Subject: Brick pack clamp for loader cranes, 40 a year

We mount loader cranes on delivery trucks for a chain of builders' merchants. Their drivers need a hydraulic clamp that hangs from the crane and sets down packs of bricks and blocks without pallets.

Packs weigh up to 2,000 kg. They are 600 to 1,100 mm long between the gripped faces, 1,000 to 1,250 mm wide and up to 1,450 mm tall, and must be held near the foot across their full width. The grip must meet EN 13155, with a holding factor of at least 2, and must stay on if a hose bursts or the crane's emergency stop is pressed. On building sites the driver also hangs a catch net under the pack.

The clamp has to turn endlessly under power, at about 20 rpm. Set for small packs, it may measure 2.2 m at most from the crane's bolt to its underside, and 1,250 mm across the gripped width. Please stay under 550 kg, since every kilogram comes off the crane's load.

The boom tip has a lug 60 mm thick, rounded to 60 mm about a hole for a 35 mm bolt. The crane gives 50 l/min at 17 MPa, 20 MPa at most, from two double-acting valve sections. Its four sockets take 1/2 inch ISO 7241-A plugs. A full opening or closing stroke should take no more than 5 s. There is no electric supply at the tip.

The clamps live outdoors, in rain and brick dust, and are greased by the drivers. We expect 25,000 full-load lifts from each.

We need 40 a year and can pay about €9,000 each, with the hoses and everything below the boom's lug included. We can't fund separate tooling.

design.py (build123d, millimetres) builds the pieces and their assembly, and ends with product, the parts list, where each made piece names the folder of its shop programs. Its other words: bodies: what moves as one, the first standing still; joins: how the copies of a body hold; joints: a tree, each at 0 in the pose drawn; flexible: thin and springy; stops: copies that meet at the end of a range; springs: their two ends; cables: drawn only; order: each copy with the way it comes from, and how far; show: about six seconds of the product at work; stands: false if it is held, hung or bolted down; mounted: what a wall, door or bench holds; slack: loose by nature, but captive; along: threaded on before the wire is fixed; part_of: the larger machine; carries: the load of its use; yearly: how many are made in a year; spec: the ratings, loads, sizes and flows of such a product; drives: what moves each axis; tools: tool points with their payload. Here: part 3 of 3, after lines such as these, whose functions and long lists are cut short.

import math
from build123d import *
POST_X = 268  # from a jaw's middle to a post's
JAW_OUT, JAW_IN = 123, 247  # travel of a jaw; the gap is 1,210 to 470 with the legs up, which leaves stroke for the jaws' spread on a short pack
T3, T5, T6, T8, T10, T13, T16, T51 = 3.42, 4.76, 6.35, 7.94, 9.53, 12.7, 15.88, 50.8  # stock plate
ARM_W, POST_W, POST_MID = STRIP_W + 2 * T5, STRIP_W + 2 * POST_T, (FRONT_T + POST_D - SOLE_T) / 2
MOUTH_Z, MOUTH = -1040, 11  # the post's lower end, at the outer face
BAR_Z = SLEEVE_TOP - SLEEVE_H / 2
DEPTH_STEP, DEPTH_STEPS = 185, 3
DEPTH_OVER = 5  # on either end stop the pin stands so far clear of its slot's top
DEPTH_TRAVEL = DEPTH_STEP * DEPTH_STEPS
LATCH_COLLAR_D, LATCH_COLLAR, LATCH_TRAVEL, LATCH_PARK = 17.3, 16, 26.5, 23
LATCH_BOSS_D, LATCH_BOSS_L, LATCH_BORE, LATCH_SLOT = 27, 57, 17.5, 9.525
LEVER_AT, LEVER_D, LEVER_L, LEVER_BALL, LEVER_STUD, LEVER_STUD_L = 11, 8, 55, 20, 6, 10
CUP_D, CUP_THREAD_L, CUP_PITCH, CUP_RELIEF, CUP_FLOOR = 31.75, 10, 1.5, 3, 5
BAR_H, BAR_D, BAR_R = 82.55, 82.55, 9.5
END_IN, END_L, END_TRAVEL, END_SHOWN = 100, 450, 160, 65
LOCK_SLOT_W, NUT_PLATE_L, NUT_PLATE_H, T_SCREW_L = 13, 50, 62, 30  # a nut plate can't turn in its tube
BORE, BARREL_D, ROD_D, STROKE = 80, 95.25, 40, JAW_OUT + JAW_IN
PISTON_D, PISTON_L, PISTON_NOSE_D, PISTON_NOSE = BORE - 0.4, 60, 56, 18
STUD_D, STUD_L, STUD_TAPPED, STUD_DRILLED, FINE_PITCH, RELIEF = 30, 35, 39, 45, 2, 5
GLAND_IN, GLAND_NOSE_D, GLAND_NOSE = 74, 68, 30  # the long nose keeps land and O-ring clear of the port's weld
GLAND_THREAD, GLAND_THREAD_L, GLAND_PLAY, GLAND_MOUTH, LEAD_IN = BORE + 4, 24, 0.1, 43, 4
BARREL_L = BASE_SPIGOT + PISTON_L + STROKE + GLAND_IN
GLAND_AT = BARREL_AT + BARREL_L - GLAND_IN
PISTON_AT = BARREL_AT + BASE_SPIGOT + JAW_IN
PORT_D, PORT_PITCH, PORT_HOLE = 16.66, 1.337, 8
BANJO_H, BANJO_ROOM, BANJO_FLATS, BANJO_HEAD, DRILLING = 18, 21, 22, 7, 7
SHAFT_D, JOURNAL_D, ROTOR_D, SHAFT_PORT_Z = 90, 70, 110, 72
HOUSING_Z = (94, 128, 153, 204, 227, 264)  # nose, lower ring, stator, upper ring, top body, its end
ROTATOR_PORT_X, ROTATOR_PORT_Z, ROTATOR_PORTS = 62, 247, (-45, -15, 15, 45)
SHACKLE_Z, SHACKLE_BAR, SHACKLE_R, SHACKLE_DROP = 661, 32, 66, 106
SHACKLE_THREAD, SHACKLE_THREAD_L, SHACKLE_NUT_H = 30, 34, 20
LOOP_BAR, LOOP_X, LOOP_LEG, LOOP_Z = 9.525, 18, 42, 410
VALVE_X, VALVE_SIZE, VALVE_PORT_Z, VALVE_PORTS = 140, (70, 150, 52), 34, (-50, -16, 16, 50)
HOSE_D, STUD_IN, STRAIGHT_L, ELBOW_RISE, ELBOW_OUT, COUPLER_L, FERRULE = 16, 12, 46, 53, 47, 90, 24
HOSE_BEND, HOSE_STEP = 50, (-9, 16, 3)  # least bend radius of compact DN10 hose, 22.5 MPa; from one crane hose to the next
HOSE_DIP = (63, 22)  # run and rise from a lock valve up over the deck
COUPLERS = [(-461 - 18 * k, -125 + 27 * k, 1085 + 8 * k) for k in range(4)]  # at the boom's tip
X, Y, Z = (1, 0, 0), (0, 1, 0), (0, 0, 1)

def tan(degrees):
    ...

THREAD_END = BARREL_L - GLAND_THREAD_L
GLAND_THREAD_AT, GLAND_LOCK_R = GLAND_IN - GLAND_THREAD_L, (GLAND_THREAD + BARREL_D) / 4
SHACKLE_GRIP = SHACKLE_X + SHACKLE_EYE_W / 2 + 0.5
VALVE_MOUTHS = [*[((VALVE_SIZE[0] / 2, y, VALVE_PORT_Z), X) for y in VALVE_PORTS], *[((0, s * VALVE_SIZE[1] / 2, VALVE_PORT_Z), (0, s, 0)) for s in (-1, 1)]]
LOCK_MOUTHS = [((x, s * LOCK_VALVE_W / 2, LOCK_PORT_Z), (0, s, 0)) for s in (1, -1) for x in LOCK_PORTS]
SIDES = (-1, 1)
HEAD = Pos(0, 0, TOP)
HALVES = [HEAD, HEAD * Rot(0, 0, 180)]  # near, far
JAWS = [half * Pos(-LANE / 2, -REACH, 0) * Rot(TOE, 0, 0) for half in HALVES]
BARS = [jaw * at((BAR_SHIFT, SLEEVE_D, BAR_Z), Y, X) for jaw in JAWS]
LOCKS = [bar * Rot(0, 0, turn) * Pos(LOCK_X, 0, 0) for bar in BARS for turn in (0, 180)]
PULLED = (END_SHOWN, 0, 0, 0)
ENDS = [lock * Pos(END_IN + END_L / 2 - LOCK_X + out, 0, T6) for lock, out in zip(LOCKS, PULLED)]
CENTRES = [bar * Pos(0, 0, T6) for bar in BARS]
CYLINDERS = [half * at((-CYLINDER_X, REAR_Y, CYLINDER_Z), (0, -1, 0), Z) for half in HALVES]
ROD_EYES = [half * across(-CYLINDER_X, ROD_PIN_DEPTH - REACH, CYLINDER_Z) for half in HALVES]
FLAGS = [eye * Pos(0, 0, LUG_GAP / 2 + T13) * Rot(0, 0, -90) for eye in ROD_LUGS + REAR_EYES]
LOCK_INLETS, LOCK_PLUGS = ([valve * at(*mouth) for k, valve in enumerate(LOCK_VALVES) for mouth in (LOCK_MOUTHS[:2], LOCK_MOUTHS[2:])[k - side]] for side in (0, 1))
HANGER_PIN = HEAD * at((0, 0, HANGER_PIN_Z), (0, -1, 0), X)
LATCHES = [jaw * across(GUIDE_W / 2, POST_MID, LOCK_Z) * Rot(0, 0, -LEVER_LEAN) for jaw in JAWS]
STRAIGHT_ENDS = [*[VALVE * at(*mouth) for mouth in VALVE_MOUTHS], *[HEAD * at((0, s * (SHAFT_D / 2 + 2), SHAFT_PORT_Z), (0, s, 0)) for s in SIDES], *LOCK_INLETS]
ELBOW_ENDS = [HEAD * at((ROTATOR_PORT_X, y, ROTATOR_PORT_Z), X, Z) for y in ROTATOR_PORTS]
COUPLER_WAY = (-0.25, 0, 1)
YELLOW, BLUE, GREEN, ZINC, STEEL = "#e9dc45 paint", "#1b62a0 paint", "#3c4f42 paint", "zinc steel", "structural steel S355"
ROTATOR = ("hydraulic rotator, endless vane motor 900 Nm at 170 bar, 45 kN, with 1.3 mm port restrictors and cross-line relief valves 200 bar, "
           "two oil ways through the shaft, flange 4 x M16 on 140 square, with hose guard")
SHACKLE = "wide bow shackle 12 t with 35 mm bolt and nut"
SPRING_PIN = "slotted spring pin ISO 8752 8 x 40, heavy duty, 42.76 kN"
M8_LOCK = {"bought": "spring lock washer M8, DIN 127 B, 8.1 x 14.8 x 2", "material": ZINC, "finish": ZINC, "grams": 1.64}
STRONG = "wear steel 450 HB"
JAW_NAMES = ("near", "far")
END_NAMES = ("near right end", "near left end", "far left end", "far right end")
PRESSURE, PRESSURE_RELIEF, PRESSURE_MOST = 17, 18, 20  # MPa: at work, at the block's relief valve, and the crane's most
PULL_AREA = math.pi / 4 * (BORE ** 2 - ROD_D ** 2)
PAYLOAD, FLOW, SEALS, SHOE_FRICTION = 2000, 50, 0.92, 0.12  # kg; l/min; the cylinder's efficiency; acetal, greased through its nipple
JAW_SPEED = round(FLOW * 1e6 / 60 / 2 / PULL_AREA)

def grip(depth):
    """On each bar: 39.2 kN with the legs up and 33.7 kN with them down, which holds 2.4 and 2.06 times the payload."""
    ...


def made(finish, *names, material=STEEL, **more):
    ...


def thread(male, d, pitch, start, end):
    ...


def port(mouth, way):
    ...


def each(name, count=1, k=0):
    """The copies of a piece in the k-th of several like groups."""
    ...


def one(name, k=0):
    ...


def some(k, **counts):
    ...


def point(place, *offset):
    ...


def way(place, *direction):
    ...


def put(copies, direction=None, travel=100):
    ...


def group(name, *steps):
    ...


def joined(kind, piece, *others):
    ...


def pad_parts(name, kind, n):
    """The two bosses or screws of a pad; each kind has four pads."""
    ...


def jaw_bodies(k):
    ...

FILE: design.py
def jaw_joins(k):
    """MAG welds. Each cheek is butt welded to its post plate on the bench, from both sides, and ground flush inside and to a taper outside before the box is closed.
    The boxes' corner welds lie outside, dressed flush, and leave no bead in the posts; the arms are then straightened to 1 mm.
    The bevels at the sole's bend, at the post's mouth and on the cylinders are filled right up. The rest are fillets: 8 on both sides of a knee rib, with no return
    round its lower edge, and 6 round the cross beam. Threads beside a weld are chased."""
    joins = [
        *joined("weld", one("Cross beam", k), *each("Arm cheek", 4, k)[1:3], *each("Cylinder lug", 2, k), *each("Net eye", 2, k)),
        *joined("weld", one("Depth guide", k), *some(k, Lower_rail=2, Latch_boss=1)),
        *joined("weld", one("Sleeve", k), *some(k, Leg=4, Shoe_cheek=4, Foot_plate=2, Depth_lug=2, Centre_peg=1), *each("Leg flange", 4, k)[1::2]),
        *joined("weld", one("Leg tie", k), *each("Leg flange", 4, k)[1::2], *each("Depth lug", 2, k)),
        *joined("weld", one("Barrel", k), one("Cylinder base", k), *each("Port boss", 2, k))]
    for n, end in ((k, "Piston rod"), (k + 2, "Cylinder base")):
        joins += joined("weld", one("Cylinder eye", n), one(end, k)) + joined("press", one("Cylinder eye", n), *each("Eye bush", 2, n))
        joins += joined("weld", one("Cylinder pin", n), one("Pin flag", n))
    for side, n in enumerate((2 * k, 2 * k + 1)):
        for m in (2 * n, 2 * n + 1):
            joins += joined("weld", one("Arm cheek", m), *some(n, Arm_top=1, Arm_front=1, Arm_sole=1), one("Post", m)) + joined("weld", one("Post", m), *some(n, Arm_front=1, Arm_sole=1))
            joins += joined("weld", one("Leg", m), *each("Leg flange", 2, n), one("Shoe cheek", m)) + joined("weld", one("Shoe front", n), one("Shoe cheek", m))
        joins += joined("weld", one("Knee rib", n), *some(n, Arm_top=1, Arm_front=1, Arm_sole=1)) + joined("weld", one("Arm front", n), one("Arm top", n))
        joins += joined("weld", one("Lower rail", n), one("Post", 2 * n + 1 - side)) + joined("weld", one("Foot plate", n), one("Shoe front", n), one("Leg flange", 2 * n))
        joins += joined("press", one("End tube", n), one("Tube plug", n)) + joined("weld", one("End tube", n), *pad_parts("Pad boss", "End", n), *pad_parts("Pad boss", "Short", n))
        joins += joined("weld", one("Centre tube", k), *pad_parts("Pad boss", "Centre", n))
    return joins


def jaw_joints(k):
    name, jaw = JAW_NAMES[k], JAWS[k]
    return [
        {"name": f"{name} jaw", "type": "slide", "on": "head", "moves": f"{name} jaw", "at": point(CYLINDERS[k], 0, 0, GLAND_AT), "axis": way(HALVES[k], *Y), "range": [-JAW_OUT, JAW_IN]},
        {"name": f"{name} depth pin", "type": "turn-slide", "on": f"{name} jaw", "moves": f"{name} depth pin", "at": point(LATCHES[k]), "axis": way(LATCHES[k], *Z),
         "range": {"slide": [0, LATCH_TRAVEL], "turn": [-90, 0]}, "after": {f"{name} depth pin.slide": LATCH_TRAVEL}, "holds_by": [one("Latch lever", k), one("Latch boss", k)]},
        {"name": f"{name} depth", "type": "slide", "on": f"{name} jaw", "moves": f"{name} legs", "at": point(jaw, POST_X, POST_MID, MOUTH_Z), "axis": way(jaw, 0, 0, -1),
         "range": [-DEPTH_OVER, DEPTH_TRAVEL], "after": {f"{name} depth pin.slide": LATCH_TRAVEL}, "holds_by": [one("Depth pin", k), one("Depth bar", k)]},
        *[{"name": END_NAMES[n], "type": "slide", "on": f"{name} legs", "moves": END_NAMES[n], "at": point(LOCKS[n], 0, 0, T6 + BAR_D / 2), "axis": way(LOCKS[n], *X),
           "range": [-PULLED[n], END_TRAVEL - PULLED[n]], "holds_by": [one("Nut plate", n), one("End tube", n)]} for n in (2 * k, 2 * k + 1)]]


def jaw_stops(k):
    name = JAW_NAMES[k]
    return [
        {"joint": f"{name} jaw", "at": -JAW_OUT, "between": [one("Piston", k), one("Gland", k)]},
        {"joint": f"{name} jaw", "at": JAW_IN, "between": [one("Piston", k), one("Cylinder base", k)]},
        {"joint": f"{name} depth pin.slide", "at": 0, "between": [one("Depth pin", k), one("Depth guide", k)]},
        {"joint": f"{name} depth pin.slide", "at": LATCH_TRAVEL, "between": [one("Depth pin", k), one("Latch cup", k)]},
        {"joint": f"{name} depth", "at": -DEPTH_OVER, "between": [one("Shoe cheek", 4 * k), one("Post", 4 * k)]},
        {"joint": f"{name} depth", "at": DEPTH_TRAVEL, "between": [one("Depth stop bolt", k), one("Depth guide", k)]},
        *[{"joint": END_NAMES[n], "at": end - PULLED[n], "between": [one("End tube", n), one("Lock screw", n)]} for n in (2 * k, 2 * k + 1) for end in (0, END_TRAVEL)]]


def cylinder_steps(k):
    """Builds one cylinder and its two pins."""
    out, back = way(CYLINDERS[k], *Z), way(CYLINDERS[k], 0, 0, -1)
    right, left = way(ROD_EYES[k], *Z), way(ROD_EYES[k], 0, 0, -1)
    return [
        *[group(f"pin {n + 1}", put(one("Cylinder pin", n)), put(one("Pin flag", n), right, 20), put(one("Grease nipple", n), right, 20)) for n in (k, k + 2)],
        group(f"gland {k + 1}", put(one("Gland", k)), put(one("Rod seal", k), back), put(one("Rod wiper", k), out, 30),
              put(one("Gland back-up ring", k), back, 45), put(one("Gland O-ring", k), back, 45)),
        group(f"piston {k + 1}", put(one("Piston", k)), put(one("Piston seal", k), out, 40), put(one("Guide tape", 2 * k), back, 50)),
        group(f"rod {k + 1}", put(one("Piston rod", k)), put(one("Cylinder eye", k), out), put(one("Eye bush", 2 * k), right, 30), put(one("Eye bush", 2 * k + 1), left, 30),
              put(f"@gland {k + 1}", back, 300), put(f"@piston {k + 1}", back, 50), put(one("Piston set screw", k), Z, 30), put(one("Guide tape", 2 * k + 1)) | {"in_place": "wound"}),
        group(f"lock {k + 1}", put(one("Lock valve", k)), put(each("Port plug", 2, k), (-1, 0, 0), 20), put(one("Valve pipe", k), back, 20)),
        group(f"cylinder {k + 1}", put(one("Barrel", k)), put(each("Port boss", 2, k), Z, 30), put(one("Cylinder base", k), back, 30), put(one("Cylinder eye", k + 2), back),
              put(one("Eye bush", 2 * k + 4), right, 30), put(one("Eye bush", 2 * k + 5), left, 30), put(f"@rod {k + 1}", out, 250), put(one("Gland set screw", k), out, 30),
              put(f"@lock {k + 1}", Z, 20), put(each("Banjo bolt", 2, k), Z, 40))]


def pin_steps(n):
    inward = way(FLAGS[n], *Z)
    return [put(f"@pin {n + 1}", inward, 90), put(one("Flag washer", n), inward, 20), put(one("Flag screw", n), inward, 40)]


def pad_steps(name, tube, place, *pads):
    """Builds one tube of a gripping bar with its rubber; pads: (kind, number)."""
    inward = way(place, *Z)
    return [*[group(f"{kind.lower()} pad {n + 1}", put(one(f"{kind} pad", n)), put(one(f"{kind} strip", n), way(place, *X), END_L + 20)) for kind, n in pads],
            group(name, put(tube), put([boss for pad in pads for boss in pad_parts("Pad boss", *pad)], inward, 20), *[put(f"@{kind.lower()} pad {n + 1}", inward, 30) for kind, n in pads],
                  put([screw for pad in pads for screw in pad_parts("Pad screw", *pad)], inward, 60))]

def jaw_steps(k):
    """Builds one jaw: the welded frame, the leg unit with its bar, and the two together."""
    right, left, inward, outward, up, down = (way(JAWS[k], *[s * v for v in axis]) for axis in (X, Y, Z) for s in (1, -1))
    a, b = 2 * k, 2 * k + 1
    steps = []
    for n in (a, b):
        steps += [
            *[group(f"side {m + 1}", put(one("Arm cheek", m)), put(one("Post", m), down)) for m in (2 * n, 2 * n + 1)],
            group(f"arm {n + 1}", put(one("Arm sole", n)), put(one("Knee rib", n), right), put(one("Arm top", n), right), put(one("Arm front", n), right),
                  put(f"@side {2 * n + 1}", left), put(f"@side {2 * n + 2}", right)),
            group(f"leg {n + 1}", put(one("Leg", 2 * n)), put(each("Leg flange", 2, n), right), put(one("Leg", 2 * n + 1), right)),
            *pad_steps(f"end {n + 1}", one("End tube", n), ENDS[n], ("End", n), ("Short", n))]
    return steps + [
        *pad_steps(f"centre {k + 1}", one("Centre tube", k), CENTRES[k], ("Centre", a), ("Centre", b)),
        group(f"leg unit {k + 1}", put(one("Sleeve", k)), put(one("Centre peg", k), outward, 40), put(each("Foot plate", 2, k), outward), put(one("Depth lug", a), up), put(one("Depth lug", b), up),
              put(f"@leg {a + 1}", up), put(f"@leg {b + 1}", up), put(each("Shoe cheek", 4, k), outward, 120), put(each("Shoe front", 2, k), outward), put(one("Leg tie", k), inward),
              put(one("Depth bar", k), up, 120), put(one("Depth bar bolt", k), right, 60), put(one("Depth bar nut", k), left, 40),
              put(f"@centre {k + 1}", inward), put(one("Nut plate", a + 4), left, 50), put(one("Nut plate", b + 4), right, 50),
              put(each("T-screw washer", 2, k), outward, 20), put(each("T-screw", 2, k), outward, 40),
              *[step for n in (a, b) for step in (put(f"@end {n + 1}", way(ENDS[n], *X), 400), put(one("Nut plate", n), way(ENDS[n], *X), 280), put(one("Lock disc", n), outward, 30),
                                                  put(one("Lock screw", n), outward, 50), put(one("Tube plug", n), way(ENDS[n], *X), 40))]),
        group(f"jaw {k + 1}", put(one("Cross beam", k)), put(each("Cylinder lug", 2, k), up, 120), put(each("Net eye", 2, k), down), put(f"@arm {a + 1}", left),
              put(one("Lower rail", a), right), put(one("Depth guide", k), right), put(one("Latch boss", k), right), put(one("Lower rail", b), right), put(f"@arm {b + 1}", right),
              put(f"@leg unit {k + 1}", down, 1000), put(one("Depth stop bolt", k), left, 50), put(one("Depth stop nut", k), right, 40),
              put(one("Depth pin", k), right, 100), put(one("Latch lever", k), way(LATCHES[k], 0, -1, 0), 16), put(one("Latch spring", k), right, 70), put(one("Latch cup", k), right, 30))]


def hose(body, *stations):
    """stations: (point, direction) from the top of the arms, or (body, point, direction)."""
    return {"d": HOSE_D, "finish": "black rubber", "through": [[s[0] if len(s) == 3 else body, point(HEAD, *s[-2]), list(s[-1])] for s in stations]}


def mouth(place, *offset):
    return tuple((HEAD.inverse() * place * Pos(*offset)).position)


def cylinder_hose(outlet, inlet):
    """It loops over the right guide, and dips to its lock valve."""
    start, end = mouth(STRAIGHT_ENDS[outlet], 0, 0, STRAIGHT_L), mouth(LOCK_INLETS[inlet], 0, 0, STRAIGHT_L)
    s, bend, (run, rise) = math.copysign(1, end[1]), HOSE_BEND + (HOSE_D + 2) * (abs(start[1]) < 2 * HOSE_D), HOSE_DIP
    x, z = start[0] + bend, end[2] + rise
    level = [((along, end[1], z), (-1, 0, 0)) for along in sorted({round(start[0]), round(end[0] + run)}, reverse=True)]
    return hose("head", (start, X), ((x, start[1] + s * bend, start[2]), (0, s, 0)), ((x, end[1] - s * bend, (start[2] + z) / 2), (0, s, 0)), *level,
                ((end[0] + run / 2, end[1], z - rise / 2), (-1, 0, -tan(2 * math.degrees(math.atan2(rise, run))))), (end, (-1, 0, 0)))


def shaft_hose(k):
    s, start, end = SIDES[k], mouth(STRAIGHT_ENDS[6 + k], 0, 0, STRAIGHT_L), mouth(STRAIGHT_ENDS[4 + k], 0, 0, STRAIGHT_L)
    return hose("head", (start, (0, s, 0)), ((VALVE_X / 2, end[1] + s * VALVE_X / 2, 86), X), (end, (0, -s, 0)))


def crane_hose(k):
    """Two twin hoses: one pair runs nearly straight, the other hangs in a loop."""
    slant = (-0.65, 0, 0.76)
    run = [((-80, -125, 596), slant)] if k > 1 else [((-130, -125, 558), (-1, 0, 0.45)), ((-207, -125, 655), (-0.25, 0, 1))]
    stations = [("hanger", (92, -24, LOOP_Z), Z), ("hanger", (134, -82, 476), (0.1, -0.9, 0.35)), ("hanger", (75, -130, 498), (-1, 0, 0.15)),
                *[("boom", *station) for station in (*run, ((-276, -125, 836), slant), ((-385, -125, 948), slant))]]
    return hose("rotator", (mouth(ELBOW_ENDS[k], ELBOW_OUT, 0, ELBOW_RISE), Z), *[(body, Vector(place) + Vector(HOSE_STEP) * k, heading) for body, place, heading in stations],
                ("boom", COUPLERS[k], COUPLER_WAY), (f"coupler {k + 1}", Vector(COUPLERS[k]) + Vector(COUPLER_WAY).normalized() * FERRULE, COUPLER_WAY))


def shoe_steps(shoes, screw, first, direction, travel, screws_from):
    screws = [f"{screw}-{2 * (n - first) + i + 1}" for n in shoes for i in (0, 1)]
    return [put([one("Shoe shim", n) for n in shoes], direction, travel), put([one("Wear shoe", n) for n in shoes], direction, travel), put(screws, screws_from, 60),
            put([copy for n in shoes for copy in each("Shoe nut", 2, n)], [-v for v in screws_from], 40)]


def latches(motion, value):
    return {f"{name} depth pin.{motion}": value for name in JAW_NAMES}


product = {
    "name": "Crane brick clamp with sliding jaws and rotator",
    "yearly": 40,
    "part_of": "truck loader crane",
    "stands": False,
    "mounted": ["Shackle bolt-1"],  # it hangs in the lug at the boom's tip, which is the crane's; taken as fixed
    "pieces": {
        **made(BLUE, "Guide plate", "Inner plate", "Guide cap", "Deck", "Rear lug", "Cylinder base", "Cylinder eye", "Port boss"),
        **made(BLUE, "Belly plate", material="structural steel S690QL"),
        **made(YELLOW, "Arm cheek", "Arm top", "Arm front", "Arm sole", "Knee rib", "Post", "Leg", "Leg flange", material=STRONG),
        **made(YELLOW, "Sleeve", "Cross beam", "Cylinder lug", "Net eye", "Lower rail", "Depth guide",
               "Shoe cheek", "Shoe front", "Foot plate", "Leg tie", "Centre peg", "Depth lug", "End tube", "Centre tube", "Pad boss", "Lock disc"),
        **made(GREEN, "Hanger side", "Hanger crown", "Hose loop"),
        **made(ZINC, "Depth bar", "Nut plate", "Centre strip", "Pin flag"),
        **made("aluminium", "Shoe shim", material="aluminium 5052-H32"),
        **made("aluminium", "End strip", "Short strip", material="aluminium 6061-T6"),
        **made(ZINC, "Cylinder pin", "Depth pin", material="alloy steel 42CrMo4"),
        **made("stainless steel", "Latch spring", material="stainless steel 304"),
        **made("blackened steel", "Hanger pin", material="alloy steel 42CrMo4"),
        **made("blackened steel", "Pin collar", material="steel C45"),
        **made("white plastic", "Wear shoe", material="acetal (POM)"),
        **made("black rubber", "End pad", "Short pad", "Centre pad", material="rubber NR"),
        **made("chrome", "Piston rod", threads=[thread(True, STUD_D, FINE_PITCH, (0, 0, 0), (0, 0, STUD_L - RELIEF))]),
        **made("steel", "Piston", material="steel C45", threads=[thread(False, STUD_D, FINE_PITCH, (0, 0, PISTON_L), (0, 0, PISTON_L - STUD_TAPPED))]),
        **made(BLUE, "Barrel", threads=[thread(False, GLAND_THREAD, FINE_PITCH, (0, 0, BARREL_L), (0, 0, THREAD_END))]),
        **made(BLUE, "Gland", material="ductile iron", threads=[thread(True, GLAND_THREAD, FINE_PITCH, (0, 0, GLAND_THREAD_AT), (0, 0, GLAND_IN - RELIEF))]),
        **made(YELLOW, "Latch boss", threads=[thread(True, LATCH_BOSS_D, CUP_PITCH, (0, 0, LATCH_BOSS_L), (0, 0, LATCH_BOSS_L - CUP_THREAD_L - 2 * CUP_PITCH))]),
        **made(YELLOW, "Latch cup", threads=[thread(False, LATCH_BOSS_D, CUP_PITCH, (0, 0, -CUP_THREAD_L), (0, 0, -CUP_RELIEF))]),
        "Shackle bow": {"bought": SHACKLE, "material": "steel", "finish": ZINC, "grams": 3900},
        "Shackle bolt": {"bought": SHACKLE, "material": "steel", "finish": ZINC, "grams": 1700,
                         "threads": [thread(True, SHACKLE_THREAD, 3.5, (0, 0, -SHACKLE_GRIP), (0, 0, -SHACKLE_GRIP - SHACKLE_THREAD_L))]},
        "Shackle nut": {"bought": SHACKLE, "material": "steel", "finish": ZINC, "grams": 190, "threads": [thread(False, SHACKLE_THREAD, 3.5, (0, 0, 0), (0, 0, SHACKLE_NUT_H))]},
        "Rotator housing": {"bought": ROTATOR, "material": "steel", "finish": "#464d56 paint", "grams": 14500,
                            "threads": [port((ROTATOR_PORT_X, y, ROTATOR_PORT_Z), X) for y in ROTATOR_PORTS]},
        "Rotator shaft": {"bought": ROTATOR, "material": "steel", "finish": "#464d56 paint", "grams": 11500,
                          "threads": [port((0, s * (SHAFT_D / 2 + 2), SHAFT_PORT_Z), (0, s, 0)) for s in SIDES]},
        "Valve block": {"bought": "hydraulic valve block G3/8: 50:50 flow divider, relief valves set to 180 bar for closing and 50 bar for opening, 75 l/min, 250 bar", "material": "steel", "finish": ZINC, "grams": 3400,
                        "threads": [port(*place) for place in VALVE_MOUTHS]},
        "Lock valve": {"bought": "hydraulic pilot-operated check valve for banjo mounting on a cylinder, G3/8, pilot ratio 1:7, 40 l/min, 250 bar", "material": "aluminium", "finish": BLUE, "grams": 480,
                       "threads": [port(*place) for place in LOCK_MOUTHS]},
        "Valve pipe": {"bought": "steel hydraulic pipe 12 x 2 with G3/8 banjo eye and compression nut, 400 bar", "material": "steel", "finish": ZINC, "grams": 270},
        "Banjo bolt": {"bought": "banjo bolt G3/8 x 30 with its two bonded seals, 350 bar", "material": "steel", "finish": ZINC, "grams": 60,
                       "threads": [thread(True, PORT_D, PORT_PITCH, (0, 0, 2 - BANJO_H), (0, 0, -BANJO_H - STUD_IN))]},
        "Port plug": {"bought": "screw plug G3/8 with captive NBR seal, hexagon socket 8, 400 bar", "material": "steel", "finish": ZINC, "grams": 25,
                      "threads": [thread(True, PORT_D, PORT_PITCH, (0, 0, 0), (0, 0, -STUD_IN))]},
        "Straight hose end": {"bought": "crimped hydraulic hose end DN10, straight, with sealed G3/8 adapter, 330 bar", "material": "steel", "finish": ZINC, "grams": 110,
                              "threads": [thread(True, PORT_D, PORT_PITCH, (0, 0, 0), (0, 0, -STUD_IN))]},
        "Elbow hose end": {"bought": "crimped hydraulic hose end DN10, 90 degree swivel, with sealed G3/8 adapter, 330 bar", "material": "steel", "finish": ZINC, "grams": 160,
                           "threads": [thread(True, PORT_D, PORT_PITCH, (0, 0, 0), (0, 0, -STUD_IN))]},
        "Quick coupler": {"bought": "hydraulic quick coupler plug ISO 7241-A 1/2 inch, crimped on DN10 hose, 250 bar", "material": "steel", "finish": ZINC, "grams": 190},
        "Rod seal": {"bought": "polyurethane U-ring for a 40 rod, groove 50 x 8, 400 bar", "material": "TPU", "finish": "blue", "grams": 4.75},
        "Rod wiper": {"bought": "rod wiper seal 40 x 48 x 5, nitrile rubber", "material": "rubber NBR", "finish": "black rubber", "grams": 4},
        "Piston seal": {"bought": "double-acting piston seal for an 80 bore, groove 70 x 8, nitrile rubber and fabric, 400 bar", "material": "rubber NBR", "finish": "black rubber", "grams": 11},
        "Guide tape": {"bought": "split piston guide ring 80 x 77 x 9.6, bronze-filled PTFE tape", "material": "PTFE", "finish": "brown plastic", "grams": 10, "flexible": True},
        "Gland O-ring": {"bought": "ORING 75x3", "material": "rubber NBR"},
        "Gland back-up ring": {"bought": "PTFE back-up ring 75 x 80 x 1.25, bias cut", "material": "PTFE", "finish": "white plastic", "grams": 1.6, "flexible": True},
        "Eye bush": {"bought": "wrapped composite bush 30 x 34 x 20", "material": "mild steel strip with sintered bronze and PTFE lining", "finish": "tin-plated steel", "grams": 30.16},
        "Grease nipple": {"bought": "grease nipple M8x1, DIN 71412 A, straight", "material": ZINC, "finish": ZINC, "grams": 4.4, "threads": [thread(True, 8, 1, (0, 0, -5.5), (0, 0, 0))]},
        "Latch lever": {"bought": "ball-head lever 8 x 55 with M6 x 10 stud and locking patch, ball 20", "material": "steel", "finish": YELLOW, "grams": 49,
                        "threads": [thread(True, LEVER_STUD, 1, (0, 0, 0), (0, 0, -LEVER_STUD_L))]},
        **{name: {"bought": SPRING_PIN, "material": "spring steel", "finish": ZINC, "grams": 8.9} for name in ("Collar spring pin", "Shackle cotter")},
        "T-screw": {"bought": "tommy screw M12 x 30 with 31 high collar and fixed bar", "material": "steel", "finish": "blackened steel",
                    "grams": 127, "threads": [thread(True, 12, 1.75, (0, 0, 0), (0, 0, -T_SCREW_L))]},
        "T-screw washer": {"bought": "spring lock washer M12, DIN 127 B, 12.2 x 21.1 x 2.5", "material": ZINC, "finish": ZINC, "grams": 3.99},
        **{name: M8_LOCK for name in ("Flag washer", "Valve washer")},
        "Pad screw": {"bought": "hex flange bolt M8 x 16, class 8.8, zinc plated, DIN 6921", "material": "steel, class 8.8", "finish": ZINC, "grams": 15.9,
                      "threads": [thread(True, 8, 1.25, (0, 0, 0), (0, 0, -16))]},
        "Lock screw": {"bought": "ISO10642 M12x35", "finish": YELLOW},  # ordered with a nylon locking patch, which the standard's name can't say
        "Tube plug": {"bought": "tube end plug for tube 82.55 x 82.55 x 3.175", "material": "polyethylene", "finish": "black plastic", "grams": 42},
        **{name: {"bought": size, "finish": ZINC} for name, size in {
            "Upper shoe screw": "ISO10642 M10x40", "Lower shoe screw": "ISO10642 M10x40", "Shoe nut": "ISO7040 M10",
            "Piston set screw": "ISO4026 M6x20", "Gland set screw": "ISO4026 M6x20", "Valve screw": "ISO4762 M8x55", "Flag screw": "ISO4017 M8x20",
            "Rotator bolt": "ISO4017 M16x65", "Rotator washer": "ISO7089 M16", "Rotator nut": "ISO7040 M16",
            "Depth bar bolt": "ISO4017 M12x45", "Depth bar nut": "ISO7040 M12", "Depth stop bolt": "ISO4017 M12x30", "Depth stop nut": "ISO7040 M12"}.items()}},
    # A cylinder is pinned at both ends, and rocks on its pins only by the shoes' play; its barrel stands with the head and its rod with the jaw
    "bodies": {
        "boom": some(0, Shackle_bolt=1, Shackle_nut=1, Shackle_cotter=1),
        "hanger": some(0, Shackle_bow=1, Hanger_crown=1, Hanger_side=2, Hose_loop=1, Hanger_pin=1, Pin_collar=2, Collar_spring_pin=2),
        "rotator": ["Rotator housing-1", *each("Elbow hose end", 4)],
        "head": some(0, Rotator_shaft=1, Rotator_bolt=4, Rotator_washer=8, Rotator_nut=4, Belly_plate=1, Guide_plate=2, Inner_plate=4, Guide_cap=4, Deck=1, Wear_shoe=20, Upper_shoe_screw=24, Lower_shoe_screw=16,
                     Shoe_shim=20, Shoe_nut=40, Rear_lug=4, Valve_block=1, Valve_washer=2, Valve_screw=2, Straight_hose_end=12,
                     Barrel=2, Cylinder_base=2, Port_boss=4, Lock_valve=2, Valve_pipe=2, Banjo_bolt=4, Port_plug=4, Gland=2, Gland_set_screw=2, Rod_seal=2, Rod_wiper=2)
        + each("Gland O-ring", 2) + each("Gland back-up ring", 2) + each("Grease nipple", 20)[2:] + some(1, Cylinder_eye=2, Eye_bush=4, Cylinder_pin=2, Pin_flag=2, Flag_washer=2, Flag_screw=2),
        **jaw_bodies(0), **jaw_bodies(1), **{f"coupler {k + 1}": [one("Quick coupler", k)] for k in range(4)}},
    "joins": [
        *[join for side in each("Hanger side", 2) for join in joined("weld", side, "Hanger crown-1", "Hose loop-1")],
        ["Hanger crown-1", "Shackle bow-1", "rests"],  # the crown hangs through the bow like a chain's link, and can rock there a little; one body
        ["Shackle cotter-1", "Shackle bolt-1", "press"],
        *[join for k in (0, 1) for join in joined("press", one("Collar spring pin", k), one("Pin collar", k), "Hanger pin-1")],
        *[join for plate in ("Belly plate-1", "Deck-1") for join in joined("weld", plate, *some(0, Guide_plate=2, Inner_plate=4, Rear_lug=4))],
        *joined("weld", "Deck-1", "Guide cap-1", "Guide cap-3"),
        *[join for cap, side in enumerate((0, 1, 1, 0)) for join in joined("weld", one("Guide cap", cap), one("Guide plate", side), *each("Inner plate", 4)[side::2])],
        *jaw_joins(0), *jaw_joins(1)],
    "joints": [
        {"name": "swing", "type": "hinge", "on": "boom", "moves": "hanger", "at": point(HEAD, 0, 0, SHACKLE_Z), "axis": X, "range": [-60, 60], "slack": True},
        {"name": "tilt", "type": "hinge", "on": "hanger", "moves": "rotator", "at": point(HANGER_PIN), "axis": Y, "range": [-35, 35], "slack": True},
        {"name": "rotator", "type": "hinge", "on": "rotator", "moves": "head", "at": point(HEAD, 0, 0, HOUSING_Z[1]), "axis": Z},
        *jaw_joints(0), *jaw_joints(1),
        *[{"name": f"coupler {k + 1}", "type": "hinge", "on": "boom", "moves": f"coupler {k + 1}", "at": point(HEAD, *place), "axis": COUPLER_WAY, "slack": True} for k, place in enumerate(COUPLERS)]],
    "stops": [*jaw_stops(0), *jaw_stops(1)],
    "springs": [{"copy": one("Latch spring", k), "from": [f"{name} jaw", point(LATCHES[k], 0, 0, LATCH_BOSS_L)],
                 "to": [f"{name} depth pin", point(LATCHES[k], 0, 0, LATCH_COLLAR)]} for k, name in enumerate(JAW_NAMES)],
    "drives": [
        {"joint": "rotator", "by": ["Rotator housing-1", "Rotator shaft-1"], "rated": 900, "peak": 1060, "speed": 120, "brake": True},
        *[{"joint": f"{name} jaw", "by": [one("Barrel", k), one("Piston rod", k)], "rated": round(PRESSURE * PULL_AREA), "peak": round(PRESSURE_RELIEF * PULL_AREA), "speed": JAW_SPEED, "brake": True}
          for k, name in enumerate(JAW_NAMES)]],
    # The tool point is the middle of the grip: on the rotator's axis, at the bars' height. The jaws close on it in step, so it moves with the head.
    "tools": [{"on": "Deck-1", "at": point(HEAD, 0, 0, BAR_Z), "payload_kg": PAYLOAD}],
    "carries": [{"on": [one("Centre tube", k), *each("End tube", 2, k)], "newtons": round(PAYLOAD * 9.81 / 2)} for k in (0, 1)],
    # Turn section: couplers 1 and 2, two DN10 hoses, the rotator's motor ports. Their restrictors pass about 7 l/min, which is 20 rpm; the cross-line reliefs brake the load at 1,060 Nm.
    # Clamp section: couplers 3 and 4, two hoses, the oil ways in the rotator's shaft, two hoses, the valve block, four hoses, a lock valve on each cylinder, and its pipe to the base side.
    # The block's flow divider keeps the jaws in step. The lock valves stand on the gripping ports
    "cables": [*[crane_hose(k) for k in range(4)], shaft_hose(0), shaft_hose(1), *[cylinder_hose(outlet, inlet) for outlet, inlet in enumerate((1, 0, 2, 3))]],
    "order": [
        *cylinder_steps(0), *cylinder_steps(1), *jaw_steps(0), *jaw_steps(1),
        group("hanger", put("Hanger crown-1"), put("Hanger side-1", (0, -1, 0)), put("Hanger side-2", Y), put("Hose loop-1", X)),
        put("Belly plate-1"), put(each("Inner plate", 2), Z), put(each("Rear lug", 4), Z), put("Deck-1", Z), put(each("Guide cap", 4), Z),
        put("Inner plate-3", X, 45), put("Inner plate-4", (-1, 0, 0), 45), put("Guide plate-1", (-1, 0, 0)), put("Guide plate-2", X),
        *shoe_steps(range(0, 4), "Upper shoe screw", 0, Y, 500, (0, 0, -1)),
        *shoe_steps(range(12, 16), "Lower shoe screw", 12, (0, -1, 0), 300, Z), *shoe_steps(range(16, 20), "Lower shoe screw", 12, Y, 300, Z),
        *shoe_steps(range(4, 12), "Upper shoe screw", 0, (0, 0, -1), 200, (0, 0, -1)),
        put(each("Grease nipple", 12)[4:], Z, 20), put(each("Grease nipple", 20)[12:], (0, 0, -1), 20),
        put(["Rotator housing-1", "Rotator shaft-1"], Z), put(each("Rotator washer", 4), (0, 0, -1), 200), put(each("Rotator bolt", 4), (0, 0, -1), 250),
        put(each("Rotator washer", 4, 1), Z, 30), put(each("Rotator nut", 4), Z, 24),
        *[step for k in (0, 1) for step in (put(f"@cylinder {k + 1}") | {"path": [[0, 0, -BANJO_H - BANJO_HEAD], [0, SIDES[k] * 800, 0]]}, *pin_steps(k + 2))],
        *[step for k in (0, 1) for step in (put(f"@jaw {k + 1}", way(HALVES[k], 0, -1, 0), 1100), *pin_steps(k))],
        put("Valve block-1", Z, 20), put(each("Valve washer", 2), Z, 20), put(each("Valve screw", 2), Z, 70),
        *[put(one("Straight hose end", k), way(place, *Z), 20) for k, place in enumerate(STRAIGHT_ENDS)],
        put(each("Elbow hose end", 4), X, 30),
        # The hanger's slot goes edgewise over one of the shackle's eyes; after a quarter turn about the leg it slides down into the bow.
        group("suspension", put("Shackle bow-1"), put("@hanger") | {"along": "Shackle bow-1"}, put("Shackle bolt-1", X, 200), put("Shackle nut-1", (-1, 0, 0), 50), put("Shackle cotter-1", Y, 50)),
        put("@suspension", Z, 150), put("Hanger pin-1", (0, -1, 0), 200), put("Pin collar-1", (0, -1, 0), 300), put("Pin collar-2", Y, 60), put(each("Collar spring pin", 2), (-1, 0, 0), 60),
        put(each("Quick coupler", 4), (0, 0, -1))],
    "show": [
        {"move": {"near jaw": -JAW_OUT, "far jaw": -JAW_OUT, **latches("slide", LATCH_TRAVEL)}, "seconds": 1.2},
        {"move": latches("turn", -90), "seconds": 0.2},
        {"move": {"near depth": 2 * DEPTH_STEP, "far depth": 2 * DEPTH_STEP, **{name: END_TRAVEL - out for name, out in zip(END_NAMES, PULLED)}}, "seconds": 0.8},
        {"move": latches("turn", 0), "seconds": 0.2},
        {"move": {**latches("slide", 0), "rotator": 90, "swing": 3}, "seconds": 0.8},
        {"move": {"near jaw": JAW_IN / 2, "far jaw": JAW_IN / 2, "swing": 0}, "seconds": 2.4},
        {"move": {"rotator": -90, "tilt": 3}, "seconds": 1.5},
        {"move": {"near jaw": 0, "far jaw": 0, "tilt": 0}, "seconds": 1.2}],
    "spec": {"grams": 425000,
             "flows": [{"of": "hydraulic oil", "bar": 10 * PRESSURE_MOST, "in": point(LOCK_INLETS[n], 0, 0, STRAIGHT_L - 3), "bore": 6,
                        "out": point(CYLINDERS[n // 2], BORE / 2 - 6, 0, (PISTON_AT - JAW_IN / 2, GLAND_AT - JAW_OUT / 2)[n % 2])} for n in range(4)],
             "loads": [*[{"in": one("Barrel", k), "bar": 10 * PRESSURE_MOST} for k in (0, 1)],
                       *[{"on": one("Sleeve", k), "newtons": grip(0), "way": way(JAWS[k], 0, -1, 0), "at": point(BARS[k], 0, 0, T6)} for k in (0, 1)]]},
}
